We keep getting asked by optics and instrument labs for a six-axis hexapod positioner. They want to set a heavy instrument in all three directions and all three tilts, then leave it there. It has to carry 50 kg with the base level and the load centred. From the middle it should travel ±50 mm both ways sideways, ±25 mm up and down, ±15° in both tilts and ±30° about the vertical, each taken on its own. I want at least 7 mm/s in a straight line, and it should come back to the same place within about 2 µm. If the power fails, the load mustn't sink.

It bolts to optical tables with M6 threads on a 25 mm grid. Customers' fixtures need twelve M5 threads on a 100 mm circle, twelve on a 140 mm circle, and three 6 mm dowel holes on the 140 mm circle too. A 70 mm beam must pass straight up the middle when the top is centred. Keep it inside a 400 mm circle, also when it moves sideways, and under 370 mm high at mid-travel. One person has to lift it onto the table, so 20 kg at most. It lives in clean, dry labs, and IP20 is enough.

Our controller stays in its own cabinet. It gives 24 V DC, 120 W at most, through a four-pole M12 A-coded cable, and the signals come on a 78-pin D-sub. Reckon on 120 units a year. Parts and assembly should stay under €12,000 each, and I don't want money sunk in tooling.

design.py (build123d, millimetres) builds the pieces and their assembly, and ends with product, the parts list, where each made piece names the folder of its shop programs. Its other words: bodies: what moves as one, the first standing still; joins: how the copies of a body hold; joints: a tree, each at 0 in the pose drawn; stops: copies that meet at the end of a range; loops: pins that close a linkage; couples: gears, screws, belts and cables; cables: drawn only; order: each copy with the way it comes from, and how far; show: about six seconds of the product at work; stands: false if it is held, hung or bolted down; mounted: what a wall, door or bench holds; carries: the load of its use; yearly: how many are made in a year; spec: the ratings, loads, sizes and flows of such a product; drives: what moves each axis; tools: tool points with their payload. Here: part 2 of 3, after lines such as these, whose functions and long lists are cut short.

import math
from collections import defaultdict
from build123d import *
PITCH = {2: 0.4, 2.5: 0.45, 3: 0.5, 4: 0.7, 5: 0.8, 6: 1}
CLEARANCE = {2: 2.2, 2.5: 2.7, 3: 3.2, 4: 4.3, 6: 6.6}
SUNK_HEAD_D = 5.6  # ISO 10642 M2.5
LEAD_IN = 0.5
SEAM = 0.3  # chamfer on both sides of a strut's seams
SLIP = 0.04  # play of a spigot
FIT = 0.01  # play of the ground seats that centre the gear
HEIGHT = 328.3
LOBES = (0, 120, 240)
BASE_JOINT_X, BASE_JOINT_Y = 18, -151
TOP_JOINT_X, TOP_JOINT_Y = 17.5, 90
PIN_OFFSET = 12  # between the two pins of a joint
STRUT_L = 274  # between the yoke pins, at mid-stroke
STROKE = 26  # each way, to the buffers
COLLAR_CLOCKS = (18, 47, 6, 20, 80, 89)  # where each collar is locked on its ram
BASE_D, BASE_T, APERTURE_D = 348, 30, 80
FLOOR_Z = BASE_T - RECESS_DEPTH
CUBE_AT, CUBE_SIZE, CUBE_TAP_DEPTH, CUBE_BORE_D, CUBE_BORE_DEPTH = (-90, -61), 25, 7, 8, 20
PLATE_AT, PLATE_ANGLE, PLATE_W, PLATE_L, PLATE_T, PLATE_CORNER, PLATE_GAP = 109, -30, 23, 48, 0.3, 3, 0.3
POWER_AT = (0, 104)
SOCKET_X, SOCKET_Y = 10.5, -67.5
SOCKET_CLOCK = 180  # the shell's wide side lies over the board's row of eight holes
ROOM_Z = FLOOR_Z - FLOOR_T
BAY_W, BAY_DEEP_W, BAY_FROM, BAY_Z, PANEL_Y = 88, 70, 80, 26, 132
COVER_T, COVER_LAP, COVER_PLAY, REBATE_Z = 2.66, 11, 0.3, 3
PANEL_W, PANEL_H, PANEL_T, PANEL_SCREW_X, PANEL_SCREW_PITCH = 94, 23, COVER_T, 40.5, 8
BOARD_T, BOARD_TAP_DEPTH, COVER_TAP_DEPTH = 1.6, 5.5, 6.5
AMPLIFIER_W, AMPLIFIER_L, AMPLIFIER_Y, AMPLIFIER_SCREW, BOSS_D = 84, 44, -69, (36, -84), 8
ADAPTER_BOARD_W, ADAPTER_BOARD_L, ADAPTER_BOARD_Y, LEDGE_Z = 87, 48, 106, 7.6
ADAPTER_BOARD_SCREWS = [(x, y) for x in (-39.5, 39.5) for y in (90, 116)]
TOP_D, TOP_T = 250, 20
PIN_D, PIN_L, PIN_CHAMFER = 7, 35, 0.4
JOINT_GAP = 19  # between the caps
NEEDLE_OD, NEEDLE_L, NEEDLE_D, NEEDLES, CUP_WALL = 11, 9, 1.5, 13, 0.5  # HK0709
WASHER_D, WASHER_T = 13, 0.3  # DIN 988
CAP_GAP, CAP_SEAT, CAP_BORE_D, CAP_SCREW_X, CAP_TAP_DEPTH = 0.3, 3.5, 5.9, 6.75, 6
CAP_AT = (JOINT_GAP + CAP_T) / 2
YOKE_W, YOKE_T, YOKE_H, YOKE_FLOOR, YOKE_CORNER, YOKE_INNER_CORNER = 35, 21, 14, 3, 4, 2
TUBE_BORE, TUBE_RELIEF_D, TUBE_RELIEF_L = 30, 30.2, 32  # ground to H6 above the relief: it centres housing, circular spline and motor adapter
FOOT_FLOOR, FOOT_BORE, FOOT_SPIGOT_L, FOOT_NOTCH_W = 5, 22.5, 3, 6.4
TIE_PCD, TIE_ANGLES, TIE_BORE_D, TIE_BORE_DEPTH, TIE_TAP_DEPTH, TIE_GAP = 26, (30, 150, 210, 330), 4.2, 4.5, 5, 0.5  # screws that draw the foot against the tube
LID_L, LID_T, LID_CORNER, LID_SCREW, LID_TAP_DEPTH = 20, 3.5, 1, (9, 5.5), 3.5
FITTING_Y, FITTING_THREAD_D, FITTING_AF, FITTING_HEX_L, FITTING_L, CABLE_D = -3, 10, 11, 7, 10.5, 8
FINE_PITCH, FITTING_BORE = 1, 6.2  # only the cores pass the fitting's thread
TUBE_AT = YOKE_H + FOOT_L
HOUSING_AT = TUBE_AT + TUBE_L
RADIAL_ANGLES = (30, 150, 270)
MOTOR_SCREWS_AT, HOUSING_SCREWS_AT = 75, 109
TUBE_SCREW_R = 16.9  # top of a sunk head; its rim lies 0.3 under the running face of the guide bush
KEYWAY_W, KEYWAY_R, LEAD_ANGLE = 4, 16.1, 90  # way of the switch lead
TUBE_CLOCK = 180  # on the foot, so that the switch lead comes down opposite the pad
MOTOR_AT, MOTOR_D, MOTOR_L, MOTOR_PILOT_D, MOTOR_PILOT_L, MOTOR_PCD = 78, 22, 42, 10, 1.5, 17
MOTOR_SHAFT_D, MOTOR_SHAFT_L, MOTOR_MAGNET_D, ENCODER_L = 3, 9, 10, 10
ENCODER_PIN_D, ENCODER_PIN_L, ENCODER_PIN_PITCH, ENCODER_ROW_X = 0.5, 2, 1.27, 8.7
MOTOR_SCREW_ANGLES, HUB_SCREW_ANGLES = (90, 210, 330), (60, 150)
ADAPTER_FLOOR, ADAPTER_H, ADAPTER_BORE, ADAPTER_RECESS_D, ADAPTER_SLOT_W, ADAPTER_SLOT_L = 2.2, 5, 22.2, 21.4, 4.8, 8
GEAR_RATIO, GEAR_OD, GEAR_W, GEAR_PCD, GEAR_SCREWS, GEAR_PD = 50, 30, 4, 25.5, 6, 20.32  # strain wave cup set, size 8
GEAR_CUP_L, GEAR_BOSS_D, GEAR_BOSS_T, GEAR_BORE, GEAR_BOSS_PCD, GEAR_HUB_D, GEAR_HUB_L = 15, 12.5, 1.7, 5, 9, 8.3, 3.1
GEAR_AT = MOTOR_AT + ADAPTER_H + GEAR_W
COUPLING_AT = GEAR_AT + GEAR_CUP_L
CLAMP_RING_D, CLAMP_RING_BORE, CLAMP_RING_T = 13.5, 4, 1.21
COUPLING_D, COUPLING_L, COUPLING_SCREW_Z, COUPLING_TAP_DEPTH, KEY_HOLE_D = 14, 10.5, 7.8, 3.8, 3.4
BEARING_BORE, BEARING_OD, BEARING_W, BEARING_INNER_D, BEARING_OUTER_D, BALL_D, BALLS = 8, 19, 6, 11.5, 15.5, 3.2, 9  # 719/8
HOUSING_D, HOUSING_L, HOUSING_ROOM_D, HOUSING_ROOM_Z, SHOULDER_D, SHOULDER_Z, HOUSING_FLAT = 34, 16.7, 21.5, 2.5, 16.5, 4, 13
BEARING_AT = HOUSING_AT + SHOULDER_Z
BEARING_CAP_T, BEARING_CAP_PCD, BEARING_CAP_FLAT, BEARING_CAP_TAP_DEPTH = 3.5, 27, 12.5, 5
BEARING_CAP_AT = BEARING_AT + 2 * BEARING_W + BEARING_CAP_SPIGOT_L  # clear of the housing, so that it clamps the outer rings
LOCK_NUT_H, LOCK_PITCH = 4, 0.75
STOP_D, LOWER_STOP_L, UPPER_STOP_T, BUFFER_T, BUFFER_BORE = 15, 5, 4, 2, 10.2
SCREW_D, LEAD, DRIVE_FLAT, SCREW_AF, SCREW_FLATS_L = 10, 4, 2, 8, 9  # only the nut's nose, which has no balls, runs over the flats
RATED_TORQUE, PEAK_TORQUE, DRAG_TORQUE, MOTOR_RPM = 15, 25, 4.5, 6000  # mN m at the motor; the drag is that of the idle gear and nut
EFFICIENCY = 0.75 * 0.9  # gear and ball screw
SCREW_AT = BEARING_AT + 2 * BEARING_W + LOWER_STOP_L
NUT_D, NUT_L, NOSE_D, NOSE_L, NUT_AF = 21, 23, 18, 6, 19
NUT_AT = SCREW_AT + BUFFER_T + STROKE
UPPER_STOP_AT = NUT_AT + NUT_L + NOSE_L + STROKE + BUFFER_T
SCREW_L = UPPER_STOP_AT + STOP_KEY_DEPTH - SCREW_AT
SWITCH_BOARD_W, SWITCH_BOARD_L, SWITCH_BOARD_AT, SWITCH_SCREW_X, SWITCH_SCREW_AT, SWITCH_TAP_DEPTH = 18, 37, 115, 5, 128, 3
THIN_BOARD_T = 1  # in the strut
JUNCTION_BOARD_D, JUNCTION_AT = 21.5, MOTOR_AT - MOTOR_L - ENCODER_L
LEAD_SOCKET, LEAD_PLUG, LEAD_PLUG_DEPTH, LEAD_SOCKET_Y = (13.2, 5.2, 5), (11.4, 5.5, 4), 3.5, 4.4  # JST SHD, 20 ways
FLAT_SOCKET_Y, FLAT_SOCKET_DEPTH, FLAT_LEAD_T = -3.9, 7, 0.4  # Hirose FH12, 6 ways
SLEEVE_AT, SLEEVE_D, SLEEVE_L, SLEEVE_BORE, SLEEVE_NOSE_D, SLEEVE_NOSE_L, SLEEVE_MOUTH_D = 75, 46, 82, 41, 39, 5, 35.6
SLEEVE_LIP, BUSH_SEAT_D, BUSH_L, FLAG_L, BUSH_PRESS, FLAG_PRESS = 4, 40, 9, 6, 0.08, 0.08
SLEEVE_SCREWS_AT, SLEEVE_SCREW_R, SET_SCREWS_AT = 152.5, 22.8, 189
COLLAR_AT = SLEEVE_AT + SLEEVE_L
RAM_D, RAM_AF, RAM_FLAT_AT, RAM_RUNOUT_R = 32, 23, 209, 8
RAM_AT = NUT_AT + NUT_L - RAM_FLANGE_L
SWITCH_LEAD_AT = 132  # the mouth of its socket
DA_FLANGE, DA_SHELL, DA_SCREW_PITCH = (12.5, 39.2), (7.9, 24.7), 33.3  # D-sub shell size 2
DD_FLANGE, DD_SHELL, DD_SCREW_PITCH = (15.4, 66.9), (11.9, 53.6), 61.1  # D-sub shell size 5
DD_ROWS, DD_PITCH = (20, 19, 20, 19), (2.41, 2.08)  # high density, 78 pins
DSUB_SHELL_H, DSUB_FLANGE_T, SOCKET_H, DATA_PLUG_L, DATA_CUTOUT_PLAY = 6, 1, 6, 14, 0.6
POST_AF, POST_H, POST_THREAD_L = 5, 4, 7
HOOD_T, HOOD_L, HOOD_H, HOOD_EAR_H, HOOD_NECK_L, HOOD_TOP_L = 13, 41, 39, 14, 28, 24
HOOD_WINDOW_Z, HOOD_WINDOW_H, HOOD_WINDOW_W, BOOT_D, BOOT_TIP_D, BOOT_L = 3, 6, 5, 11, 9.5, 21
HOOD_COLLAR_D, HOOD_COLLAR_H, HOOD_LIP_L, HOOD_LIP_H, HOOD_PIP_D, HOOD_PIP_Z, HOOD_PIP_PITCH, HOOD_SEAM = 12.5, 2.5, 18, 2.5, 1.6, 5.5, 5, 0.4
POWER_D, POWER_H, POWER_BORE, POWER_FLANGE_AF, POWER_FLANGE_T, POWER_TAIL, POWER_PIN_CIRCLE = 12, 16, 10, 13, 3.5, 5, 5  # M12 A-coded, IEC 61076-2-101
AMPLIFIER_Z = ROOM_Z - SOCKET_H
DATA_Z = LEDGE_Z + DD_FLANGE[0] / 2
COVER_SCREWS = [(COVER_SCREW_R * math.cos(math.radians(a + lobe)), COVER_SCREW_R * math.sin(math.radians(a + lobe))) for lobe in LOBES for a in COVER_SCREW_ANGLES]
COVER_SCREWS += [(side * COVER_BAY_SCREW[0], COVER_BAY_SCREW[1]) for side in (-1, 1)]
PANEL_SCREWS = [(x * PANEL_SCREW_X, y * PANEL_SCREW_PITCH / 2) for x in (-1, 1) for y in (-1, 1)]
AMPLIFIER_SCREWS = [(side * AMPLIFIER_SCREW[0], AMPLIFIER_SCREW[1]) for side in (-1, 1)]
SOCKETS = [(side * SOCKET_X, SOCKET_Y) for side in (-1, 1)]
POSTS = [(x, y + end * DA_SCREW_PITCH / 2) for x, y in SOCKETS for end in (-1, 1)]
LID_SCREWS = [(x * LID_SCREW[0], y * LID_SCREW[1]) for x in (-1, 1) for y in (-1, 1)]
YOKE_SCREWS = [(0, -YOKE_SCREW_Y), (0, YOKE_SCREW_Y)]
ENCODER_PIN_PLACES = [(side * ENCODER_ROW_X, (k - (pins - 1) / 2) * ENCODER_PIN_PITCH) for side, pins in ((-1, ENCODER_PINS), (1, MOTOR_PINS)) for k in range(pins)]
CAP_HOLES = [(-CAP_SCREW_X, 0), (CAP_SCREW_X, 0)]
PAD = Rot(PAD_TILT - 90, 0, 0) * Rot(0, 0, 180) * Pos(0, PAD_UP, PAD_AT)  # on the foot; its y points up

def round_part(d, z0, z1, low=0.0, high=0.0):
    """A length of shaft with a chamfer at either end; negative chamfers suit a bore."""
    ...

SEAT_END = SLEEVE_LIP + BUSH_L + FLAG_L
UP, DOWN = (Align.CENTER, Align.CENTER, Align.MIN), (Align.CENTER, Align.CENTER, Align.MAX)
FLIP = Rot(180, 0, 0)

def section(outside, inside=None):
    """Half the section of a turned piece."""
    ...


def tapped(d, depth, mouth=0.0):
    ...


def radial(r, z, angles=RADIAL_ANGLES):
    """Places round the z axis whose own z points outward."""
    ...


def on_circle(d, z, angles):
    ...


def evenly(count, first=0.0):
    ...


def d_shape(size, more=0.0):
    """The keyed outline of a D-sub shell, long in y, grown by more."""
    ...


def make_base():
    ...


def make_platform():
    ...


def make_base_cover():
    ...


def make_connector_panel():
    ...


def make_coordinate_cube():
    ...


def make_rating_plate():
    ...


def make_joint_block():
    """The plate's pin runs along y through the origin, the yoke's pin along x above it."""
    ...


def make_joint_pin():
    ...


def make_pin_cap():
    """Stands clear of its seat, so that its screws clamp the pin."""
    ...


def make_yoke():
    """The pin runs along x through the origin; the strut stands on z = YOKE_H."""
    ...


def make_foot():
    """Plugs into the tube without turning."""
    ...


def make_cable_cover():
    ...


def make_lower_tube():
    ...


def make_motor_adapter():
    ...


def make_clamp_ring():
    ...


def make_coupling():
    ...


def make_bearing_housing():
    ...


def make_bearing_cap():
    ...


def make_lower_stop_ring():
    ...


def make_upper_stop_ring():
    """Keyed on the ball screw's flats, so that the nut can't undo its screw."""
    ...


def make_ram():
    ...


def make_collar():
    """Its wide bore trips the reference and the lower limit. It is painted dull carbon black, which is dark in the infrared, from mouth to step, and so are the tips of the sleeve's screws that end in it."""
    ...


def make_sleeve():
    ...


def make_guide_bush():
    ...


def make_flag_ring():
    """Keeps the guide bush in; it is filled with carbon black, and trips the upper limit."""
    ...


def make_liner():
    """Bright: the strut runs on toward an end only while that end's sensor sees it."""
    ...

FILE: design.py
# ---------------------------------------------------------------- boards

SWITCH_BOARD_HOLES = [(side * SWITCH_SCREW_X, SWITCH_SCREW_AT - SWITCH_BOARD_AT - SWITCH_BOARD_L / 2) for side in (-1, 1)]
AMPLIFIER_HOLES = [(x, y - AMPLIFIER_Y) for x, y in AMPLIFIER_SCREWS]
ADAPTER_BOARD_HOLES = [(x, y - ADAPTER_BOARD_Y) for x, y in ADAPTER_BOARD_SCREWS]
BOARD_CORNER, PIN_HOLE_D, POWER_WIRE_D, POWER_HEADER_PITCH, CORES_D = 2, 0.65, 1.4, 2.5, 4
HARNESS_D, HEADER_H, CONTACT_DEPTH, HARNESS_RADII = 3.5, 5, 6, (58, None, 52)  # the harness of each lobe runs round under the boards at its radius
AMPLIFIER_HEADER, ADAPTER_HEADERS, ADAPTER_HEADER_Y, POWER_HEADER = (40, -59), (0, 23.2, -23.2), 83, (-14, 105)  # the middles of their mouths
POWER_CONTACT_Z, POWER_LOOP_X = LEDGE_Z + 3, 22  # where the power leads end, and where their service loop turns


def bare_board(width, length, holes, screw, thickness=BOARD_T):
    with BuildPart() as board:
        with BuildSketch():
            RectangleRounded(width, length, BOARD_CORNER)
            with Locations(holes):
                Circle(CLEARANCE[screw] / 2, mode=Mode.SUBTRACT)
        extrude(amount=thickness)
    return board.part


def make_switch_board():
    return bare_board(SWITCH_BOARD_W, SWITCH_BOARD_L, SWITCH_BOARD_HOLES, 2, THIN_BOARD_T)


def make_junction_board():
    with BuildPart() as board:
        Cylinder(JUNCTION_BOARD_D / 2, THIN_BOARD_T, align=UP)
        with Locations(ENCODER_PIN_PLACES):
            Hole(PIN_HOLE_D / 2)
    return board.part


def make_amplifier_board():
    return bare_board(AMPLIFIER_W, AMPLIFIER_L, AMPLIFIER_HOLES, 3)


def make_adapter_board():
    return bare_board(ADAPTER_BOARD_W, ADAPTER_BOARD_L, ADAPTER_BOARD_HOLES, 3)


# ---------------------------------------------------------------- bought parts

def hex_socket(across, depth):
    with BuildPart() as socket:
        with BuildSketch():
            RegularPolygon(across / 2, 6, major_radius=False)
        extrude(amount=-depth)
    return socket.part


def shank(d, length):
    return round_part(d, -length, 0, 0.6 * PITCH[d])


def make_cap_screw(d, length):
    """ISO 4762."""
    head, key = {2: (3.8, 1.5), 2.5: (4.5, 2), 3: (5.5, 2.5), 4: (7, 3)}[d]
    with BuildPart() as screw:
        revolve(section(shank(d, length) + round_part(head, 0, d, 0, d / 12)), Axis.Z)
        with Locations((0, 0, d)):
            add(hex_socket(key, 0.55 * d), mode=Mode.SUBTRACT)
    return screw.part


def make_button_screw(d, length):
    """ISO 7380."""
    head, high, key = 1.9 * d, 0.55 * d, {3: 2, 4: 2.5}[d]
    with BuildPart() as screw:
        with BuildSketch(Plane.XZ):
            with BuildLine():
                Polyline((0.4 * d, high), (0, high), (0, -length), *shank(d, length), (head / 2, 0), (head / 2, 0.15 * high))
                RadiusArc((head / 2, 0.15 * high), (0.4 * d, high), -0.7 * head)
            make_face()
        revolve(axis=Axis.Z)
        with Locations((0, 0, high)):
            add(hex_socket(key, 0.65 * high), mode=Mode.SUBTRACT)
    return screw.part


def make_sunk_screw(length):
    """ISO 10642 M2.5."""
    with BuildPart() as screw:
        revolve(section(shank(2.5, length)[:-1] + [(2.5 / 2, (2.5 - SUNK_HEAD_D) / 2), (SUNK_HEAD_D / 2, 0)]), Axis.Z)
        add(hex_socket(1.5, 1.1), mode=Mode.SUBTRACT)
    return screw.part


def make_set_screw(d, length):
    """ISO 4026."""
    with BuildPart() as screw:
        revolve(section(round_part(d, -length, 0, 0.12 * d)), Axis.Z)
        add(hex_socket({2: 0.9, 3: 1.5}[d], 0.6 * d), mode=Mode.SUBTRACT)
    return screw.part


def make_board_screw():
    """ISO 7045 M2 x 3."""
    with BuildPart() as screw:
        revolve(section(shank(2, 3) + round_part(4, 0, 1.6, 0, 0.8)), Axis.Z)
        with Locations((0, 0, 1.6)):
            with PolarLocations(0, 2, angular_range=180):
                Box(2, 0.5, 0.9, align=DOWN, mode=Mode.SUBTRACT)
    return screw.part


def make_lock_nut():
    """ISO 4035 M8 x 0.75."""
    with BuildPart() as nut:
        with BuildSketch():
            RegularPolygon(13 / 2, 6, major_radius=False)
        extrude(amount=LOCK_NUT_H)
        revolve(section([(6.5, 0), (7.6, 0.8), (7.6, LOCK_NUT_H - 0.8), (6.5, LOCK_NUT_H)]), Axis.Z, mode=Mode.INTERSECT)
        Hole(BEARING_BORE / 2)
    return nut.part


def make_needle_cup():
    with BuildPart() as cup:
        revolve(section(round_part(NEEDLE_OD, -NEEDLE_L / 2, NEEDLE_L / 2, SEAM, SEAM)), Axis.Z)
        Cylinder(NEEDLE_OD / 2 - CUP_WALL, NEEDLE_L - 2 * CUP_WALL, mode=Mode.SUBTRACT)
        Hole(PIN_D / 2 + 0.2 * NEEDLE_D)  # the lips keep the cage in
    return cup.part


def make_needles():
    """They run without play: the pins are ground in steps of 0.002, and each is picked to preload its pressed cups by 0.002 to 0.004."""
    middle, room = (PIN_D + NEEDLE_D) / 2, NEEDLE_L - 2 * CUP_WALL
    with BuildPart() as needles:
        Cylinder(middle + 0.25 * NEEDLE_D, room - 0.2)  # the cage
        Hole(middle - 0.2 * NEEDLE_D)
        with PolarLocations(middle, NEEDLES):
            Cylinder(NEEDLE_D / 2, room - 1.2)
    return needles.part


def make_thrust_washer():
    with BuildPart() as washer:
        Cylinder(WASHER_D / 2, WASHER_T, align=DOWN)
        Hole(PIN_D / 2 + 0.03)
    return washer.part


def make_bearing_inner_ring():
    with BuildPart() as ring:
        revolve(section(round_part(BEARING_INNER_D, 0, BEARING_W), round_part(BEARING_BORE, 0, BEARING_W, -SEAM, -SEAM)), Axis.Z)
        with Locations(on_circle((BEARING_BORE + BEARING_OD) / 2, BEARING_W / 2, evenly(BALLS, 10))):
            Sphere(BALL_D / 2, rotation=(0, 0, 180))
    return ring.part


def make_bearing_outer_ring():
    with BuildPart() as ring:
        revolve(section(round_part(BEARING_OD, 0, BEARING_W, SEAM, SEAM), round_part(BEARING_OUTER_D, 0, BEARING_W)), Axis.Z)
        with Locations((0, 0, BEARING_W / 2)):
            Torus((BEARING_BORE + BEARING_OD) / 4, BALL_D / 2 + 0.03, mode=Mode.SUBTRACT)
    return ring.part


def make_motor_stator():
    with BuildPart() as stator:
        revolve(section(round_part(MOTOR_D, -MOTOR_L, 0, SEAM, SEAM) + round_part(MOTOR_PILOT_D - FIT, 0, MOTOR_PILOT_L, 0, SEAM)), Axis.Z)
        with Locations((0, 0, -MOTOR_L / 2)):
            Cylinder(MOTOR_MAGNET_D / 2 + 0.4, MOTOR_L - 12, mode=Mode.SUBTRACT)
        Hole(MOTOR_SHAFT_D / 2 + 0.02)
        with Locations(on_circle(MOTOR_PCD, 0, MOTOR_SCREW_ANGLES)):
            Cylinder(2 / 2, 4, align=DOWN, mode=Mode.SUBTRACT)
    return stator.part


def make_motor_rotor():
    with BuildPart() as rotor:
        revolve(section(round_part(MOTOR_SHAFT_D, -MOTOR_L - ENCODER_L / 2, MOTOR_SHAFT_L, 0, SEAM)), Axis.Z)
        with Locations((0, 0, -MOTOR_L / 2)):
            Cylinder(MOTOR_MAGNET_D / 2, MOTOR_L - 12.1)
    return rotor.part


def make_encoder():
    with BuildPart() as encoder:
        revolve(section(round_part(MOTOR_D, -ENCODER_L, 0, LEAD_IN)), Axis.Z)
        Cylinder(MOTOR_SHAFT_D / 2 + 0.5, ENCODER_L / 2 + 0.5, align=DOWN, mode=Mode.SUBTRACT)
        with Locations([(x, y, -ENCODER_L) for x, y in ENCODER_PIN_PLACES]):
            Cylinder(ENCODER_PIN_D / 2, ENCODER_PIN_L, align=DOWN)
    return encoder.part


def make_circular_spline():
    """The set's origin is the circular spline's face on the cup's side; the cup points to -z."""
    with BuildPart() as ring:
        Cylinder((GEAR_OD - FIT) / 2, GEAR_W, align=UP)  # h7
        chamfer(ring.edges().filter_by(GeomType.CIRCLE), SEAM)
        Hole(0.501 * GEAR_PD)  # the fine teeth are drawn as smooth faces
        with PolarLocations(GEAR_PCD / 2, GEAR_SCREWS):
            Hole(CLEARANCE[2] / 2)
    return ring.part


def make_flexspline():
    r, t, low, boss = 0.4965 * GEAR_PD, 0.012 * GEAR_PD, -GEAR_CUP_L, GEAR_BOSS_D / 2
    outside = [(boss, low), (boss, low + t / 2), (r - 4 * t, low + t / 2), (r - t / 2, low + 4 * t), (r - t / 2, -t), (r, 0), (r, GEAR_W)]
    inside = [(0, low), (0, low + 7 * t), (boss, low + 7 * t), (boss, low + 1.5 * t), (r - 4.5 * t, low + 1.5 * t), (r - 1.5 * t, low + 4.5 * t), (r - 1.5 * t, GEAR_W)]
    with BuildPart() as cup:
        revolve(section(outside, inside), Axis.Z)
        Hole(GEAR_BORE / 2)
        with PolarLocations(GEAR_BOSS_PCD / 2, GEAR_SCREWS):
            Hole(CLEARANCE[2] / 2)
    return cup.part


HUB_SCREW_Z, HUB_THREAD_ANGLES = GEAR_W + GEAR_HUB_L / 2, (0, -90)


def make_wave_generator():
    ball, middle = 0.07 * GEAR_PD, 0.41 * GEAR_PD  # the balls of its thin bearing, and their circle
    with BuildPart() as plug:
        Cylinder(0.475 * GEAR_PD, GEAR_W - SEAM, align=UP)
        with BuildSketch(Plane.XY.offset(GEAR_W)):
            Circle(middle + 0.4 * ball)
            Circle(middle - 0.4 * ball, mode=Mode.SUBTRACT)
        extrude(amount=-GEAR_W / 2, mode=Mode.SUBTRACT)
        with Locations(on_circle(2 * middle, GEAR_W / 2, evenly(23))):
            Sphere(ball / 2)
        Cylinder(GEAR_HUB_D / 2, GEAR_W + GEAR_HUB_L, align=UP)
        Hole(MOTOR_SHAFT_D / 2)
        with Locations(radial(0, HUB_SCREW_Z, HUB_THREAD_ANGLES)):
            Cylinder(2 / 2, GEAR_HUB_D / 2, align=UP, mode=Mode.SUBTRACT)
    return plug.part


JOURNAL_END = BEARING_AT - LOCK_NUT_H - 1 - SCREW_AT
DRIVE_END = COUPLING_AT - GEAR_BOSS_T + 0.2 - SCREW_AT


def make_ball_screw():
    """Its shoulder lies on z = 0; the ends are ground to drawing. The ball track is drawn as a plain shaft"""
    with BuildPart() as screw:
        revolve(section(round_part(GEAR_BORE - FIT, DRIVE_END, JOURNAL_END, SEAM) + round_part(BEARING_BORE, JOURNAL_END, 0, LEAD_IN)
                        + round_part(SCREW_D, 0, SCREW_L)), Axis.Z)
        with Locations((0, DRIVE_FLAT, COUPLING_AT + COUPLING_SCREW_Z - SCREW_AT)):
            Box(GEAR_BORE, GEAR_BORE, 4, align=(Align.CENTER, Align.MIN, Align.CENTER), mode=Mode.SUBTRACT)
        with Locations([(side * (SCREW_AF + SCREW_D) / 2, 0, SCREW_L) for side in (-1, 1)]):  # flats, for a spanner and for the upper stop ring
            Box(SCREW_D, SCREW_D, SCREW_FLATS_L, align=DOWN, mode=Mode.SUBTRACT)
        with Locations((0, 0, SCREW_L)):
            add(tapped(4, 8), mode=Mode.SUBTRACT)
    return screw.part


def make_ball_nut():
    with BuildPart() as nut:
        revolve(section(round_part(NUT_D, 0, NUT_L, LEAD_IN, LEAD_IN) + round_part(NOSE_D, NUT_L, NUT_L + NOSE_L, 0, LEAD_IN)), Axis.Z)
        Hole(SCREW_D / 2 + 0.03)
        with Locations([(side * (NUT_AF + NUT_D) / 2, 0, 0) for side in (-1, 1)]):  # spanner flats
            Box(NUT_D, NUT_D, 8, align=UP, mode=Mode.SUBTRACT)
    return nut.part


def make_buffer():
    """Takes the rotor's 0.1 J in 0.4 of squeeze, at 1.3 kN and 2.1 N m; the greased nut comes free again with 0.4 N m."""
    with BuildPart() as buffer:
        Cylinder(STOP_D / 2, BUFFER_T, align=UP)
        Hole(BUFFER_BORE / 2)
    return buffer.part


def make_cable_fitting():
    """The cable's jacket and screen are crimped in the ferrule."""
    with BuildPart() as fitting:
        with BuildSketch():
            RegularPolygon(FITTING_AF / 2, 6, major_radius=False, rotation=30)
        extrude(amount=FITTING_HEX_L)
        revolve(section(round_part(FITTING_THREAD_D, -LID_T + SEAM, FITTING_L, SEAM, SEAM)), Axis.Z)
        with Locations((0, 0, FITTING_L)):
            CounterBoreHole(FITTING_BORE / 2, CABLE_D / 2 + 0.1, FITTING_L - 1)
    return fitting.part


def make_lead_plug():
    """In the frame of its socket, where its contacts and side ribs grip."""
    width, length, high = LEAD_PLUG
    with BuildPart() as plug:
        with BuildSketch(Plane.XZ.offset(LEAD_PLUG_DEPTH - LEAD_SOCKET[1] / 2)):
            with Locations((0, LEAD_SOCKET[2] / 2)):
                outline = Rectangle(width, high)
            chamfer(outline.vertices().group_by(Axis.Y)[-1], 1)  # the key
        extrude(amount=-length)
    return plug.part


def make_lead_socket():
    """Stands on z = 0, with its mouth toward +y."""
    with BuildPart() as socket:
        Box(*LEAD_SOCKET, align=UP)
        add(make_lead_plug(), mode=Mode.SUBTRACT)
    return socket.part


def make_strut_socket():
    """The face of its flange lies on z = 0, its feet on the board."""
    with BuildPart() as socket:
        with BuildSketch():
            RectangleRounded(*DA_FLANGE, 1)
        extrude(amount=-DSUB_FLANGE_T)
        extrude(d_shape(DA_SHELL), DSUB_SHELL_H)
        extrude(d_shape(DA_SHELL, 1), -SOCKET_H)
        with GridLocations(0, DA_SCREW_PITCH, 1, 2):
            Cylinder(2.5, SOCKET_H, align=DOWN)
            Cylinder(3 / 2, SOCKET_H - 0.5, align=DOWN, mode=Mode.SUBTRACT)
    return socket.part


def make_jack_post():
    with BuildPart() as post:
        with BuildSketch():
            RegularPolygon(POST_AF / 2, 6, major_radius=False)
        extrude(amount=POST_H)
        revolve(section(shank(3, POST_THREAD_L)), Axis.Z)
        with Locations((0, 0, POST_H)):
            Cylinder(3 / 2, POST_H - 0.8, align=DOWN, mode=Mode.SUBTRACT)
    return post.part

def make_strut_plug():
    """Die-cast hood and the plug's shell; the hood stands on z = 0."""
    half = [(HOOD_L / 2, 0), (HOOD_L / 2, HOOD_EAR_H), (HOOD_NECK_L / 2, HOOD_EAR_H + 2), (HOOD_TOP_L / 2, HOOD_H)]
    with BuildPart() as plug:
        with BuildSketch(Plane.YZ) as side:
            Polygon(*half, *[(-y, z) for y, z in half[::-1]], align=None)
            fillet([v for v in side.vertices() if v.Y > 0], 2.5)
        extrude(amount=HOOD_T / 2, both=True)
        chamfer(plug.faces().filter_by(Axis.X).edges(), LEAD_IN)
        with BuildSketch(Plane.YZ):  # seam between the hood's halves
            add(side.sketch_local)
            add(offset(side.sketch_local, -HOOD_SEAM, mode=Mode.PRIVATE), mode=Mode.SUBTRACT)
        extrude(amount=HOOD_SEAM / 2, both=True, mode=Mode.SUBTRACT)
        with Locations((0, 0, HOOD_H - LEAD_IN)):  # collar round the boot
            Cylinder(HOOD_COLLAR_D / 2, HOOD_COLLAR_H + LEAD_IN, align=UP)
        with Locations((0, 0, HOOD_H)):
            Cylinder(BOOT_D / 2, HOOD_COLLAR_H, align=UP, mode=Mode.SUBTRACT)
        Box(HOOD_T + 2 * LEAD_IN, HOOD_LIP_L, HOOD_LIP_H, align=UP)  # lip over the shell's flange
        extrude(d_shape(DA_SHELL, 0.7), -DSUB_SHELL_H)
        with BuildSketch(Plane.XY.offset(-DSUB_SHELL_H)):
            add(d_shape(DA_SHELL, 0.05))
        extrude(amount=DSUB_SHELL_H - 0.4, mode=Mode.SUBTRACT)
        with GridLocations(0, DA_SCREW_PITCH, 1, 2):  # windows of the locking screws
            Cylinder(CLEARANCE[3] / 2, HOOD_EAR_H + 3, align=UP, mode=Mode.SUBTRACT)
            with Locations((0, 0, HOOD_WINDOW_Z)):
                Box(HOOD_T, HOOD_WINDOW_W, HOOD_WINDOW_H, align=UP, mode=Mode.SUBTRACT)
        for face in (Rot(0, 0, turn) * Pos(HOOD_T / 2, 0, 0) * Rot(90, 90, 0) for turn in (0, 180)):
            with BuildSketch(Plane(face)):  # ring in the side, and the seats of the case screws
                with Locations((0, HOOD_H / 2)):
                    Circle(10)
                    Circle(9.2, mode=Mode.SUBTRACT)
                with Locations((-8.5, HOOD_H - 6), (8.5, HOOD_H - 6)):
                    Circle(2.7)
                    Circle(2.2, mode=Mode.SUBTRACT)
                    Rectangle(0.7, 3)
                    Rectangle(3, 0.7)
            extrude(amount=-LEAD_IN, mode=Mode.SUBTRACT)
            with BuildSketch(Plane(face)):  # grip
                with Locations((0, HOOD_PIP_Z)):
                    with GridLocations(HOOD_PIP_PITCH, 0, 3, 1):
                        Circle(HOOD_PIP_D / 2)
            extrude(amount=LEAD_IN)
        with Locations((0, 0, HOOD_H)):
            Cylinder(CABLE_D / 2 + 0.1, HOOD_EAR_H, align=DOWN, mode=Mode.SUBTRACT)
    return plug.part


def make_plug_screw():
    with BuildPart() as screw:
        revolve(section(shank(3, HOOD_WINDOW_Z + 2.5) + round_part(HOOD_WINDOW_W - 0.2, 0, HOOD_WINDOW_H - 0.3, 0, SEAM)), Axis.Z)
        with Locations((0, 0, HOOD_WINDOW_H - 0.3)):
            add(hex_socket(2, 2), mode=Mode.SUBTRACT)
    return screw.part


def make_plug_boot():
    with BuildPart() as boot:
        Cone(BOOT_D / 2, BOOT_TIP_D / 2, BOOT_L, align=UP)
        Hole(CABLE_D / 2 + 0.1)
    return boot.part


def make_data_plug():
    """Angled plug; the face of its flange lies on z = 0, and it stands on the board with its side -y."""
    with BuildPart() as plug:
        with BuildSketch():
            RectangleRounded(*DD_FLANGE[::-1], 1)
        extrude(amount=-DSUB_FLANGE_T)
        with BuildSketch():
            add(d_shape(DD_SHELL), rotation=90)
            add(d_shape(DD_SHELL, -0.4), rotation=90, mode=Mode.SUBTRACT)
        extrude(amount=DSUB_SHELL_H)
        with Locations((0, 0, -DSUB_FLANGE_T - 1.2)):
            Box(DD_SHELL[1], DD_FLANGE[0], DATA_PLUG_L, align=DOWN)
        Box(DD_SHELL[1], DD_SHELL[0], DATA_PLUG_L, align=DOWN)
        for row, pins in enumerate(DD_ROWS):
            with Locations((0, (1.5 - row) * DD_PITCH[1])):
                with GridLocations(DD_PITCH[0], 0, pins, 1):
                    Box(0.7, 0.7, DSUB_SHELL_H - 1, align=UP)
        with GridLocations(DD_SCREW_PITCH, 0, 2, 1):
            Cylinder(2.5, SOCKET_H, align=DOWN)
            Cylinder(3 / 2, SOCKET_H - 0.5, align=DOWN, mode=Mode.SUBTRACT)
    return plug.part


def insert_lug():
    with BuildPart() as lug:
        with Locations((0, 0, POWER_FLANGE_T / 2)):
            Box(POWER_BORE + 1.5, 2, 2)
    return lug.part


def make_power_plug():
    """Screwed in from above; its hexagon seats on z = 0."""
    with BuildPart() as shell:
        with BuildSketch():
            RegularPolygon(POWER_FLANGE_AF / 2, 6, major_radius=False)
        extrude(amount=POWER_FLANGE_T)
        revolve(section(round_part(POWER_D, -POWER_TAIL, POWER_H - 3, LEAD_IN, LEAD_IN) + round_part(POWER_D - 1, POWER_H - 3, POWER_H)), Axis.Z)
        Hole(POWER_BORE / 2)
        add(insert_lug(), mode=Mode.SUBTRACT)
    return shell.part


def make_power_insert():
    with BuildPart() as insert:
        revolve(section(round_part(POWER_BORE, -POWER_TAIL, POWER_H)), Axis.Z)
        add(insert_lug())
        with Locations((0, 0, POWER_H)):
            Cylinder(POWER_BORE / 2 - 0.8, 8, align=DOWN, mode=Mode.SUBTRACT)
            with Locations((0, POWER_BORE / 2 - 1)):  # the key
                Box(1.2, 1.2, 8, align=DOWN)
            with PolarLocations(POWER_PIN_CIRCLE / 2, 4, 45):
                with Locations((0, 0, -2)):
                    Cylinder(0.5, 7, align=DOWN)
    return insert.part


# ---------------------------------------------------------------- kinematics

X, Y, Z = Vector(1, 0, 0), Vector(0, 1, 0), Vector(0, 0, 1)
STRUTS = [(lobe, side) for lobe in LOBES for side in (-1, 1)]
PIVOT = Pos(0, 0, HEIGHT)


def way(frame, direction=Z):
    return (Rotation(*frame.orientation) * Pos(direction)).position


def point(frame, *xyz):
    return (frame * Pos(*xyz)).position


def strut_frames(lobe, side, pose=Location()):
    """Frames of one strut for a pose of the platform: its two plate pins (along y), its two blocks and its two yoke pins (along x)."""
    seat = Rot(0, 0, lobe) * Pos(side * BASE_JOINT_X, BASE_JOINT_Y, BASE_T)
    head = PIVOT * pose * Rot(0, 0, lobe - side * 120) * Pos(side * TOP_JOINT_X, TOP_JOINT_Y, -TOP_T) * Rot(0, 180, 0)
    low, high = seat.position, head.position
    for _ in range(8):  # each block turns until its offset lies in the plane of its pin and the strut
        along = (high - low).normalized()
        blocks = [Plane(pin.position, way(pin, Y).cross(d), way(pin, Y).cross(d).cross(way(pin, Y))).location for pin, d in ((seat, along), (head, -along))]
        low, high = (point(block, 0, 0, PIN_OFFSET) for block in blocks)
    along = (high - low).normalized()
    return seat, head, *blocks, Plane(low, way(blocks[0], X), along).location, Plane(high, way(blocks[1], X), -along).location


def strut_length(lobe, side, pose=Location()):
    *_, lower_yoke, upper_yoke = strut_frames(lobe, side, pose)
    return (upper_yoke.position - lower_yoke.position).length


DRAWN_AT = strut_length(*STRUTS[0]) - STRUT_L  # off mid-stroke


# ---------------------------------------------------------------- places, bodies and order of assembly

PLACES, BODIES = defaultdict(list), defaultdict(list, base=[])
JOINS, JOINTS, LOOPS, COUPLES, STOPS, DRIVES, CABLES = [], [], [], [], [], [], []


def copy_of(piece, at, body):
    PLACES[piece].append(at)
    BODIES[body].append(name := f"{piece}-{len(PLACES[piece])}")
    return name


def put(copies, direction=None, travel=30):
    step = {"put": copies if isinstance(copies, list) else [copies]}
    return step | {"from": direction, "travel": travel} if direction else step


def screws(piece, places, body, travel=15):
    """One step for each screw, along its own axis."""
    return [put(copy_of(piece, at, body), way(at), travel) for at in places]


def group(name, steps, direction=None, travel=30):
    return [{"group": name, "steps": steps}, put("@" + name, direction, travel)]


def clamp(seat, pin, body):
    """A cap over each end of a pin that lies along y of the seat; the screws come in from the side where the strut stands over them."""
    steps = []
    for end in (-1, 1):
        at, beside = seat * Pos(0, end * CAP_AT, 0), way(seat, end * Y)
        JOINS.append([cap := copy_of("Pin cap", at, body), pin, "clamp"])
        steps.append(put(cap, beside, 12))
        steps.append({"put": [copy_of("Cap screw M3x8", at * Pos(x, y, CAP_SEAT), body) for x, y in CAP_HOLES], "path": [way(at) * 13, beside * 30]})
    return steps


def cardan(frame, block_body, plate_body, yoke_body):
    """A block with its bearings, its pins and the washers that these carry; gives the steps, the plate's pin and the yoke's pin."""
    block = copy_of("Joint block", frame, block_body)
    steps, pins = [put(block)], []
    for axis, body in ((frame * Rot(90, 0, 0), plate_body), (frame * Pos(0, 0, PIN_OFFSET) * Rot(0, 90, 0), yoke_body)):
        for end in (axis, axis * FLIP):
            at = end * Pos(0, 0, NEEDLE_L / 2)
            JOINS.append([cup := copy_of("Needle bearing cup", at, block_body), block, "press"])
            steps.append(put([cup, copy_of("Needle bearing needles", at, body)], way(end), 15))
        pins.append(copy_of("Joint pin", axis, body))
        steps.append(put(pins[-1], way(axis), PIN_L))
        steps += [put(copy_of("Thrust washer", end * Pos(0, 0, JOINT_GAP / 2), body), way(end), 12) for end in (axis, axis * FLIP)]
    return steps, *pins


def yoke(frame, body):
    floor = [frame * Pos(x, y, YOKE_H - YOKE_FLOOR) * FLIP for x, y in YOKE_SCREWS]
    return [put(copy_of("Yoke", frame, body), -way(frame), 10)] + screws("Button screw M3x8", floor, body, 25)


def strut(n, lobe, side):
    """Places one strut and lists its joints, drive and cables; gives the steps that set it on the base and those that join it to the platform."""
    seat, head, lower_block, upper_block, low, upper_yoke = strut_frames(lobe, side)
    tube = low * Rot(0, 0, TUBE_CLOCK)
    high = upper_yoke * FLIP * Pos(0, 0, -STRUT_L)
    collar = low * Pos(0, 0, DRAWN_AT) * Rot(0, 0, COLLAR_CLOCKS[n - 1])
    up = way(low)
    fixed, rotor, spindle, ram = (f"{body} {n}" for body in ("lower half", "rotor", "spindle", "upper half"))
    at = lambda z, frame=tube: frame * Pos(0, 0, z)

    # motor group, with the junction board on the encoder's pins
    gear, junction = at(GEAR_AT) * FLIP, at(JUNCTION_AT, low) * Rot(0, 180, 0)
    lead_socket = junction * Pos(0, LEAD_SOCKET_Y, THIN_BOARD_T)
    motor = [copy_of("Motor stator", at(MOTOR_AT), fixed), copy_of("Motor rotor", at(MOTOR_AT), rotor), copy_of("Encoder", at(MOTOR_AT - MOTOR_L), fixed)]
    junction_board, socket = copy_of("Junction board", junction, fixed), copy_of("Lead socket", lead_socket, fixed)
    JOINS.extend([[junction_board, motor[-1], "solder"], [socket, junction_board, "solder"]])
    wave_generator = copy_of("Wave generator", gear * Rot(0, 0, -HUB_SCREW_ANGLES[0]), rotor)
    motor_group = [put(copy_of("Motor adapter", at(MOTOR_AT), fixed)), put(motor, -up, 55),
                   *screws("Cap screw M2x5", [tube * p for p in on_circle(MOTOR_PCD, MOTOR_AT + ADAPTER_FLOOR, MOTOR_SCREW_ANGLES)], fixed),
                   *group(f"wave generator {n}", [put(wave_generator), *screws("Set screw M2x3", [tube * p for p in radial(MOTOR_SHAFT_D / 2 + 3, GEAR_AT - HUB_SCREW_Z, HUB_SCREW_ANGLES)], rotor)], up, 15),
                   *group(f"junction {n}", [put(junction_board), put(socket, -up, 10)], -up, 10)]

    # spindle group; the thrust bearings stand back to back, and the lock nut closes their inner rings, which sets the preload
    screw, nut = copy_of("Ball screw", at(SCREW_AT), spindle), copy_of("Ball nut", at(NUT_AT, high), ram)
    stop_rings = [copy_of("Lower stop ring", at(SCREW_AT - LOWER_STOP_L), spindle), copy_of("Upper stop ring", at(UPPER_STOP_AT), spindle)]
    buffers = [copy_of("Buffer", at(z), spindle) for z in (SCREW_AT, UPPER_STOP_AT - BUFFER_T)]
    JOINS.extend([*pair, "glue"] for pair in zip(buffers, stop_rings))
    flexspline = copy_of("Flexspline", gear, spindle)
    ring_z = COUPLING_AT - GEAR_BOSS_T - CLAMP_RING_T
    board = tube * Pos(0, HOUSING_FLAT, SWITCH_BOARD_AT + SWITCH_BOARD_L / 2) * Rot(90, 180, 0)
    spindle_group = [put(copy_of("Bearing housing", at(HOUSING_AT), fixed)),
                     *[put([copy_of("Thrust bearing outer ring", at(z), fixed), copy_of("Thrust bearing inner ring", at(z), spindle)], up, 20) for z in (BEARING_AT, BEARING_AT + BEARING_W)],
                     put(copy_of("Bearing cap", at(BEARING_CAP_AT), fixed), up, 10),
                     *screws("Cap screw M2.5x8", [tube * p for p in on_circle(BEARING_CAP_PCD, BEARING_CAP_AT + BEARING_CAP_T, RADIAL_ANGLES)], fixed),
                     put(stop_rings[0], up, 10), put(buffers[0], up, 10), put([screw, nut], up, 45),
                     put(copy_of("Lock nut", at(BEARING_AT - LOCK_NUT_H), spindle), -up, 40),
                     put(buffers[1], up, 10), put(stop_rings[1], up, 10), *screws("Button screw M4x8", [at(UPPER_STOP_AT + UPPER_STOP_T)], spindle),
                     *group(f"coupling {n}", [put(copy_of("Coupling", at(COUPLING_AT), spindle)), put(flexspline, -up, 10), put(copy_of("Clamp ring", at(ring_z), spindle), -up, 25),
                                              *screws("Cap screw M2x6", [tube * p * FLIP for p in on_circle(GEAR_BOSS_PCD, ring_z, evenly(GEAR_SCREWS))], spindle, 25)], -up, 35),
                     *screws("Set screw M3x5", [tube * p for p in radial(DRIVE_FLAT + 5, COUPLING_AT + COUPLING_SCREW_Z, [90])], spindle),
                     put(copy_of("Switch board", board, fixed), way(board), 10),
                     *screws("Board screw M2x3", [board * Pos(x, y, THIN_BOARD_T) for x, y in SWITCH_BOARD_HOLES], fixed)]

    # sleeve and joints
    sleeve = copy_of("Sleeve", at(SLEEVE_AT, collar), ram)
    rings = [copy_of("Guide bush", at(SLEEVE_AT + SLEEVE_LIP, collar), ram), copy_of("Flag ring", at(SLEEVE_AT + SLEEVE_LIP + BUSH_L, collar), ram)]
    JOINS.extend([ring, sleeve, "press"] for ring in rings)
    liner = copy_of("Liner", at(SLEEVE_AT + SEAT_END, collar), ram)
    lower_joint, base_pin, lower_pin = cardan(lower_block, f"lower block {n}", "base", fixed)
    upper_joint, top_pin, upper_pin = cardan(upper_block, f"upper block {n}", "platform", ram)
    ears = FLIP * Rot(0, 0, 90)

    # Cup and circular spline are meshed first and screwed tight in the bore that centres them; the wave generator goes in last.
    # The switch lead is plugged in while the junction board stands out of the tube, and then the foot is pushed on.
    steps = [put(copy_of("Lower tube", at(TUBE_AT) * Rot(0, 0, LEAD_ANGLE), fixed)),
             *group(f"spindle {n}", spindle_group, up, 40), *screws("Sunk screw M2.5x5", [tube * p for p in radial(TUBE_SCREW_R, HOUSING_SCREWS_AT)], fixed),
             put(copy_of("Circular spline", gear, fixed), -up, 60),
             *screws("Cap screw M2x8", [tube * p * FLIP for p in on_circle(GEAR_PCD, GEAR_AT - GEAR_W, evenly(GEAR_SCREWS))], fixed, 60),
             *group(f"motor {n}", motor_group, -up, 60), *screws("Sunk screw M2.5x5", [tube * p for p in radial(TUBE_SCREW_R, MOTOR_SCREWS_AT)], fixed),
             put(copy_of("Foot", at(YOKE_H, low), fixed), -up, 25),
             *screws("Cap screw M2x25", [low * p * FLIP for p in on_circle(TIE_PCD, YOKE_H + TIE_BORE_DEPTH, TIE_ANGLES)], fixed, 35), *yoke(low, fixed),
             put(copy_of("Ram", at(RAM_AT, high), ram), up, 50),
             *group(f"sleeve {n}", [put(sleeve), *[put(piece, up, SLEEVE_L) for piece in rings + [liner]]], up, 190),
             put(copy_of("Collar", at(COLLAR_AT, collar), ram), up, 120),
             *screws("Set screw M3x5", [collar * p for p in radial((RAM_D - SLIP) / 2 + 5, SET_SCREWS_AT)], ram),
             *screws("Sunk screw M2.5x5", [collar * p for p in radial(SLEEVE_SCREW_R, SLEEVE_SCREWS_AT)], ram), *yoke(upper_yoke, ram),
             *group(f"lower joint {n}", lower_joint, -up, 25), *clamp(low * ears, lower_pin, fixed),
             *group(f"upper joint {n}", upper_joint, up, 25), *clamp(upper_yoke * ears, upper_pin, ram)]

    # From buffer to buffer the six strokes swing the base pin by 26, the lower yoke pin by 21, the upper yoke pin by 41 and the platform pin by 42 degrees
    # at most from the pose as drawn. Pockets and yokes are clear for all of that, so the buffers are the only stops and the pins have no ranges of their own.
    hinge = lambda name, on, moves, frame, axis: {"name": f"{name} {n}", "type": "hinge", "on": on, "moves": moves, "at": frame.position, "axis": way(frame, axis)}
    stroke = [-STROKE - DRAWN_AT, STROKE - DRAWN_AT]
    JOINTS.extend([hinge("base pin", "base", f"lower block {n}", seat, Y), hinge("lower yoke pin", f"lower block {n}", fixed, low, X),
                   {"name": f"strut {n}", "type": "turn-slide", "on": fixed, "moves": ram, "at": point(low, 0, 0, SLEEVE_AT + SLEEVE_LIP), "axis": up, "range": {"slide": stroke}},
                   hinge("screw", fixed, spindle, at(BEARING_AT), Z), hinge("motor", fixed, rotor, at(MOTOR_AT), Z),
                   hinge("upper yoke pin", ram, f"upper block {n}", upper_yoke, X)])
    if n == 1:
        JOINTS.append(hinge("platform pin", f"upper block {n}", "platform", head, Y))
    else:
        LOOPS.extend({"between": [f"upper block {n}", "platform"], "at": point(head, 0, end * (NEEDLE_L - 1), 0), "axis": way(head, Y)} for end in (-1, 1))  # its two bearings
    # The nut twists with the ram, which adds up to 0.6 to the stroke. The controller allows for it; the couple leaves it out
    COUPLES.extend([{"follows": f"screw {n}", "drive": f"strut {n}.slide", "ratio": -360 / LEAD, "between": [screw, nut], "unit": True},
                    {"follows": f"motor {n}", "drive": f"screw {n}", "ratio": -GEAR_RATIO, "between": [wave_generator, flexspline], "unit": True}])
    STOPS.extend({"joint": f"strut {n}.slide", "at": end, "between": [nut, buffer]} for end, buffer in zip(stroke, buffers))
    newtons = lambda torque: round((torque - DRAG_TORQUE) * GEAR_RATIO * EFFICIENCY * math.tau / LEAD, -1)
    DRIVES.append({"joint": f"strut {n}.slide", "by": motor[:2], "rated": newtons(RATED_TORQUE), "peak": newtons(PEAK_TORQUE), "speed": MOTOR_RPM / 60 / GEAR_RATIO * LEAD, "brake": False})

    # The strut's cable comes with its fitting, cover and lead plug on. Its cores have 15 of slack, so that the cover stands off while the plug goes in; they
    # then fold one by one into the foot's window. They are drawn as one bundle without the folds, and the switch board's flat lead by its thickness
    pad = at(YOKE_H, low) * PAD
    fitting = pad * Pos(0, FITTING_Y, LID_T)
    JOINS.append([lead_plug := copy_of("Lead plug", lead_socket, fixed), socket, "press"])
    cable_end = [{"put": [lead_plug], "path": [way(low, Y) * 25, way(seat, X) * side * 60]},
                 *group(f"cover {n}", [put(copy_of("Cable cover", pad, fixed)), *screws("Cable fitting", [fitting], fixed)], way(pad), 10),
                 *screws("Cap screw M2x6", [pad * Pos(x, y, LID_T) for x, y in LID_SCREWS], fixed)]
    base = Rot(0, 0, lobe)
    boot_z = FLOOR_Z + POST_H + HOOD_H
    on = lambda body, frame, xyz, direction: [body, point(frame, *xyz), way(frame, Vector(direction).normalized())]
    CABLES.append({"d": CABLE_D, "finish": "#e4e2da plastic", "through": [
        on(fixed, fitting, (0, 0, 1), Z), on(fixed, fitting, (0, 0, FITTING_L), Z),
        *[on(body, base, (side * x, y, z), (side * dx, dy, dz)) for body, (x, y, z), (dx, dy, dz) in zip((fixed, fixed, "base", "base"), CABLE_LOOPS[lobe], CABLE_HEADINGS)],
        on("base", base, (side * SOCKET_X, SOCKET_Y, boot_z + BOOT_L), -Z), on("base", base, (side * SOCKET_X, SOCKET_Y, boot_z - HOOD_EAR_H), -Z)]})
    CABLES.append({"d": CORES_D, "finish": "grey plastic", "through": [
        on(fixed, lead_socket, (0, LEAD_SOCKET[1] / 2 - LEAD_PLUG_DEPTH + LEAD_PLUG[1], LEAD_SOCKET[2] / 2), Y), on(fixed, fitting, (0, 0, -LID_T), Z), on(fixed, fitting, (0, 0, 1), Z)]})
    keyway_r, notch_r = (TUBE_BORE / 2 + KEYWAY_R) / 2, (FOOT_BORE / 2 + KEYWAY_R) / 2
    CABLES.append({"d": FLAT_LEAD_T, "finish": "#c8862a plastic", "through": [
        on(fixed, tube, (0, HOUSING_FLAT + THIN_BOARD_T + 0.8, SWITCH_LEAD_AT), -Z), *[on(fixed, tube, (0, keyway_r, z), -Z) for z in (HOUSING_AT, MOTOR_AT, TUBE_AT + FOOT_SPIGOT_L)],
        on(fixed, tube, (0, notch_r, JUNCTION_AT + 3), -Z), on(fixed, junction, (0, FLAT_SOCKET_Y - FLAT_SOCKET_DEPTH / 2, THIN_BOARD_T + 0.8), Y)]})
    # With the outer cap on, the strut is swung 50 degrees outward on its lower yoke pin, which bares the inner cap's screws to a straight driver.
    on_base = [*group(f"strut {n}", steps, Z, 320), *clamp(seat, base_pin, "base"), *cable_end, plug_in(lobe, side)]
    return on_base, clamp(head, top_pin, "platform")


CABLE_LOOPS = {0: [(21, -88, 82), (17, -96, 140), (16, -71, 165), (12, -46, 140)],  # from the fitting over to the plug, in each lobe
               120: [(21, -89, 81), (15, -102, 128), (14, -77, 153), (12, -52, 128)],
               240: [(20, -86, 82), (15, -90, 142), (13, -68, 164), (11, -46, 142)]}
CABLE_HEADINGS = [(-0.1, 0, 1), (0, 0, 1), (0, 1, 0), (0, 0, -1)]


def base_group():
    steps = [put(copy_of("Base", Location(), "base"))]
    power = Pos(*POWER_AT, BASE_T)
    steps.append(put([copy_of("Power plug", power, "base"), copy_of("Power plug insert", power, "base")], Z, 15))
    for lobe in LOBES:
        frame = Rot(0, 0, lobe)
        board = copy_of("Amplifier board", frame * Pos(0, AMPLIFIER_Y, AMPLIFIER_Z - BOARD_T), "base")
        sockets = [copy_of("Strut socket", frame * Pos(x, y, ROOM_Z) * Rot(0, 0, SOCKET_CLOCK), "base") for x, y in SOCKETS]
        JOINS.extend([socket, board, "solder"] for socket in sockets)
        steps += group(f"amplifier {lobe}", [put(board), put(sockets, Z, 10)], -Z, 30)
        steps += screws("Jack post", [frame * Pos(x, y, FLOOR_Z) for x, y in POSTS], "base", 20)
        steps += screws("Button screw M3x6", [frame * Pos(x, y, AMPLIFIER_Z - BOARD_T) * FLIP for x, y in AMPLIFIER_SCREWS], "base", 20)
    panel = Pos(0, PANEL_Y, DATA_Z) * Rot(90, 180, 0)
    board, plug = copy_of("Adapter board", Pos(0, ADAPTER_BOARD_Y, LEDGE_Z - BOARD_T), "base"), copy_of("Data plug", panel, "base")
    JOINS.append([plug, board, "solder"])
    steps += group("adapter", [put(board), put(plug, Z, 10)], -Z, 30)
    steps += screws("Button screw M3x6", [Pos(x, y, LEDGE_Z - BOARD_T) * FLIP for x, y in ADAPTER_BOARD_SCREWS], "base")
    steps.append(put(copy_of("Connector panel", panel, "base"), Y, 20))
    steps += screws("Button screw M3x6", [panel * Pos(x, y, PANEL_T) for x, y in PANEL_SCREWS], "base", 20)
    steps += screws("Jack post", [panel * Pos(side * DD_SCREW_PITCH / 2, 0, PANEL_T) for side in (-1, 1)], "base", 20)
    steps.append(put(copy_of("Base cover", Pos(0, 0, REBATE_Z - COVER_T), "base"), -Z, 10))
    steps += screws("Sunk screw M2.5x8", [Pos(x, y, REBATE_Z - COVER_T) * FLIP for x, y in COVER_SCREWS], "base")
    steps.append(put(copy_of("Coordinate cube", Pos(*CUBE_AT, BASE_T), "base"), Z, 10))
    steps += screws("Cap screw M4x16", [Pos(*CUBE_AT, CUBE_BORE_DEPTH) * FLIP], "base", 45)
    JOINS.append([plate := copy_of("Rating plate", Rot(0, 0, PLATE_ANGLE) * Pos(PLATE_AT, 0, BASE_T - PLATE_T), "base"), "Base-1", "glue"])
    return group("base", steps + [put(plate, Z, 10)])


def base_wiring():
    """From the power plug to the adapter board, and from there clockwise round the aperture to each amplifier."""
    on = lambda xyz, direction: ["base", Vector(xyz), Vector(direction).normalized()]
    pins = on_circle(POWER_PIN_CIRCLE, BASE_T - POWER_TAIL, evenly(4, -135))
    # The adapter board shuts its power header in the bay. The leads are plugged while it is held under the base, and then lie in a loop above it.
    bend = (BASE_T - POWER_TAIL - POWER_CONTACT_Z) / 3
    for k, (pin, colour) in enumerate(zip(pins, ("red", "red", "black", "black"))):  # two pins and two wires for each pole
        start, y = point(Pos(POWER_AT) * pin, 0, 0, 0), POWER_HEADER[1] + (k - 1.5) * POWER_HEADER_PITCH
        CABLES.append({"d": POWER_WIRE_D, "finish": f"{colour} plastic", "through": [
            on(start, -Z), on((start.X + bend, y, start.Z - bend), (bend, y - start.Y, 0)), on((POWER_LOOP_X, y, start.Z - bend), X),
            on((POWER_LOOP_X + bend, y, POWER_CONTACT_Z + bend), -Z), on((POWER_LOOP_X, y, POWER_CONTACT_Z), -X), on((POWER_HEADER[0] - CONTACT_DEPTH, y, POWER_CONTACT_Z), -X)]})
    low = REBATE_Z + HARNESS_D / 2 + 0.5
    for lobe, x, r in zip(LOBES, ADAPTER_HEADERS, HARNESS_RADII):
        frame = Rot(0, 0, lobe)
        angles = range(60, -30 - (-lobe) % 360, -30) if r else []
        ring = [on(point(Rot(0, 0, angle), r, 0, low), way(Rot(0, 0, angle), -Y)) for angle in angles]
        CABLES.append({"d": HARNESS_D, "finish": "grey plastic", "through": [
            on((x, ADAPTER_HEADER_Y + CONTACT_DEPTH, LEDGE_Z + HEADER_H / 2), -Y), *ring,
            on(point(frame * Pos(-CONTACT_DEPTH, 0), *AMPLIFIER_HEADER, AMPLIFIER_Z + HEADER_H / 2), way(frame, -X))]})


def plug_in(lobe, side):
    at = Rot(0, 0, lobe) * Pos(side * SOCKET_X, SOCKET_Y, FLOOR_Z + POST_H) * Rot(0, 0, SOCKET_CLOCK)
    locks = [copy_of("Plug screw", at * Pos(0, end * DA_SCREW_PITCH / 2, HOOD_WINDOW_Z), "base") for end in (-1, 1)]
    return put([copy_of("Strut plug", at, "base"), copy_of("Plug boot", at * Pos(0, 0, HOOD_H), "base"), *locks], Z, 15)


# The struts are set to mid-stroke, and a jig in the aperture holds them at their lean until the platform's caps are on.
ORDER = base_group()
base_wiring()
on_base, on_platform = zip(*(strut(n, *where) for n, where in enumerate(STRUTS, 1)))
ORDER += [step for steps in on_base for step in steps]
ORDER.append(put(copy_of("Platform", Pos(0, 0, HEIGHT - TOP_T), "platform"), Z, 30))
ORDER += [step for steps in on_platform for step in steps]


def move_to(pose, seconds):
    """The six strokes that the controller works out for a pose of the platform."""
    return {"move": {f"strut {n}.slide": round(strut_length(*where, pose) - STRUT_L - DRAWN_AT, 2) for n, where in enumerate(STRUTS, 1)}, "seconds": seconds}


RANGE_ENDS = [kind(*(end * v for v in reach)) for kind, reach in ((Pos, (0, 0, 25)), (Pos, (50, 0, 0)), (Pos, (0, 50, 0)), (Rot, (15, 0, 0)), (Rot, (0, 15, 0)), (Rot, (0, 0, 30))) for end in (1, -1)]
SHOW = [move_to(pose, 0.5) for pose in RANGE_ENDS + [Location()]]


def copies(name, piece):
    return [at * piece for at in PLACES[name]]


if __name__ == "__main__":
    assembly = Compound(children=[
        *copies("Base", make_base()),  # Base
        *copies("Platform", make_platform()),  # Platform
        *copies("Base cover", make_base_cover()),  # Base cover
        *copies("Connector panel", make_connector_panel()),  # Connector panel
        *copies("Coordinate cube", make_coordinate_cube()),  # Coordinate cube
        *copies("Rating plate", make_rating_plate()),  # Rating plate
        *copies("Joint block", make_joint_block()),  # Joint block
        *copies("Joint pin", make_joint_pin()),  # Joint pin
        *copies("Pin cap", make_pin_cap()),  # Pin cap
        *copies("Yoke", make_yoke()),  # Yoke
        *copies("Foot", make_foot()),  # Foot
        *copies("Cable cover", make_cable_cover()),  # Cable cover
        *copies("Lower tube", make_lower_tube()),  # Lower tube
        *copies("Motor adapter", make_motor_adapter()),  # Motor adapter
        *copies("Clamp ring", make_clamp_ring()),  # Clamp ring
        *copies("Coupling", make_coupling()),  # Coupling
        *copies("Bearing housing", make_bearing_housing()),  # Bearing housing
        *copies("Bearing cap", make_bearing_cap()),  # Bearing cap
        *copies("Lower stop ring", make_lower_stop_ring()),  # Lower stop ring
        *copies("Upper stop ring", make_upper_stop_ring()),  # Upper stop ring
        *copies("Ram", make_ram()),  # Ram
        *copies("Collar", make_collar()),  # Collar
        *copies("Sleeve", make_sleeve()),  # Sleeve
        *copies("Guide bush", make_guide_bush()),  # Guide bush
        *copies("Flag ring", make_flag_ring()),  # Flag ring
        *copies("Liner", make_liner()),  # Liner
        *copies("Switch board", make_switch_board()),  # Switch board
        *copies("Junction board", make_junction_board()),  # Junction board
        *copies("Amplifier board", make_amplifier_board()),  # Amplifier board
        *copies("Adapter board", make_adapter_board()),  # Adapter board
        *copies("Motor stator", make_motor_stator()),  # Motor stator
        *copies("Motor rotor", make_motor_rotor()),  # Motor rotor
        *copies("Encoder", make_encoder()),  # Encoder
        *copies("Circular spline", make_circular_spline()),  # Circular spline
        *copies("Flexspline", make_flexspline()),  # Flexspline
        *copies("Wave generator", make_wave_generator()),  # Wave generator
        *copies("Ball screw", make_ball_screw()),  # Ball screw
        *copies("Ball nut", make_ball_nut()),  # Ball nut
        *copies("Buffer", make_buffer()),  # Buffer
        *copies("Thrust washer", make_thrust_washer()),  # Thrust washer

        *copies("Cable fitting", make_cable_fitting()),  # Cable fitting
        *copies("Lead socket", make_lead_socket()),  # Lead socket
        *copies("Lead plug", make_lead_plug()),  # Lead plug
        *copies("Strut plug", make_strut_plug()),  # Strut plug
        *copies("Plug boot", make_plug_boot()),  # Plug boot
        *copies("Plug screw", make_plug_screw()),  # Plug screw
        *copies("Strut socket", make_strut_socket()),  # Strut socket
        *copies("Jack post", make_jack_post()),  # Jack post
        *copies("Data plug", make_data_plug()),  # Data plug
        *copies("Power plug", make_power_plug()),  # Power plug
        *copies("Lock nut", make_lock_nut()),  # Lock nut
        *copies("Power plug insert", make_power_insert()),  # Power plug insert
        *copies("Thrust bearing outer ring", make_bearing_outer_ring()),  # Thrust bearing outer ring
        *copies("Thrust bearing inner ring", make_bearing_inner_ring()),  # Thrust bearing inner ring
        *copies("Needle bearing cup", make_needle_cup()),  # Needle bearing cup
        *copies("Needle bearing needles", make_needles()),  # Needle bearing needles
        *copies("Board screw M2x3", make_board_screw()),  # Board screw M2x3
        *copies("Cap screw M2x5", make_cap_screw(2, 5)),  # Cap screw M2x5
        *copies("Cap screw M2x6", make_cap_screw(2, 6)),  # Cap screw M2x6
        *copies("Cap screw M2x8", make_cap_screw(2, 8)),  # Cap screw M2x8
        *copies("Cap screw M2x25", make_cap_screw(2, 25)),  # Cap screw M2x25
        *copies("Cap screw M2.5x8", make_cap_screw(2.5, 8)),  # Cap screw M2.5x8
        *copies("Cap screw M3x8", make_cap_screw(3, 8)),  # Cap screw M3x8
        *copies("Cap screw M4x16", make_cap_screw(4, 16)),  # Cap screw M4x16
        *copies("Button screw M3x6", make_button_screw(3, 6)),  # Button screw M3x6
        *copies("Button screw M3x8", make_button_screw(3, 8)),  # Button screw M3x8
        *copies("Button screw M4x8", make_button_screw(4, 8)),  # Button screw M4x8
        *copies("Sunk screw M2.5x5", make_sunk_screw(5)),  # Sunk screw M2.5x5
        *copies("Sunk screw M2.5x8", make_sunk_screw(8)),  # Sunk screw M2.5x8
        *copies("Set screw M2x3", make_set_screw(2, 3)),  # Set screw M2x3
        *copies("Set screw M3x5", make_set_screw(3, 5)),  # Set screw M3x5
    ])


def made(folder, material, finish, **more):
    return {"folder": folder, "material": material, "finish": finish, **more}


def bought(name, material, finish, grams, **more):
    return {"bought": name, "material": material, "finish": finish, "grams": grams, **more}


def thread(male, d, pitch, start, end):
    return {"male": male, "d": d, "pitch": pitch, "from": list(start), "to": list(end)}


ALUMINIUM, STAINLESS, SHEET, SATIN = "aluminium 6061-T6", "stainless steel 303", "aluminium 5052-H32", "nickel"
MOTOR = "brushless DC motor 22 x 42, 24 V, 15 mN m, 6000 rpm, with Hall sensors and battery-free (Wiegand) multi-turn absolute encoder, BiSS on RS-422, solder pins in rows of 7 and 6"
GEAR = "strain wave reducer, cup component set 8, 50 to 1, 1.8 N m"
BALL_SCREW = "ground ball screw and preloaded nut 10 x 4, nose M18 x 1, 2.7 kN"
THRUST_BEARING = "angular contact ball bearing 719/8, 8 x 19 x 6, stainless, 25 degrees, of a pair matched back to back for 100 N of preload"
NEEDLE_BEARING = "drawn cup needle bearing HK0709, 7 x 11 x 9"
STRUT_PLUG = "D-sub plug, 15 pins, 5 A, in a metal hood with boot and locking screws"
POWER_PLUG = "circular connector M12 A, 4 pins, male, panel, 24 V, 4 A a pin"

product = {
    "name": "Six-axis hexapod positioner",
    "yearly": 120,
    "pieces": {
        "Base": made("base", ALUMINIUM, SATIN),
        "Platform": made("platform", ALUMINIUM, SATIN),
        "Base cover": made("base_cover", SHEET, "aluminium"),
        "Connector panel": made("connector_panel", SHEET, "aluminium"),
        "Coordinate cube": made("coordinate_cube", ALUMINIUM, "#17447e anodised aluminium"),
        "Rating plate": made("rating_plate", SHEET, "aluminium"),
        "Joint block": made("joint_block", STAINLESS, SATIN),
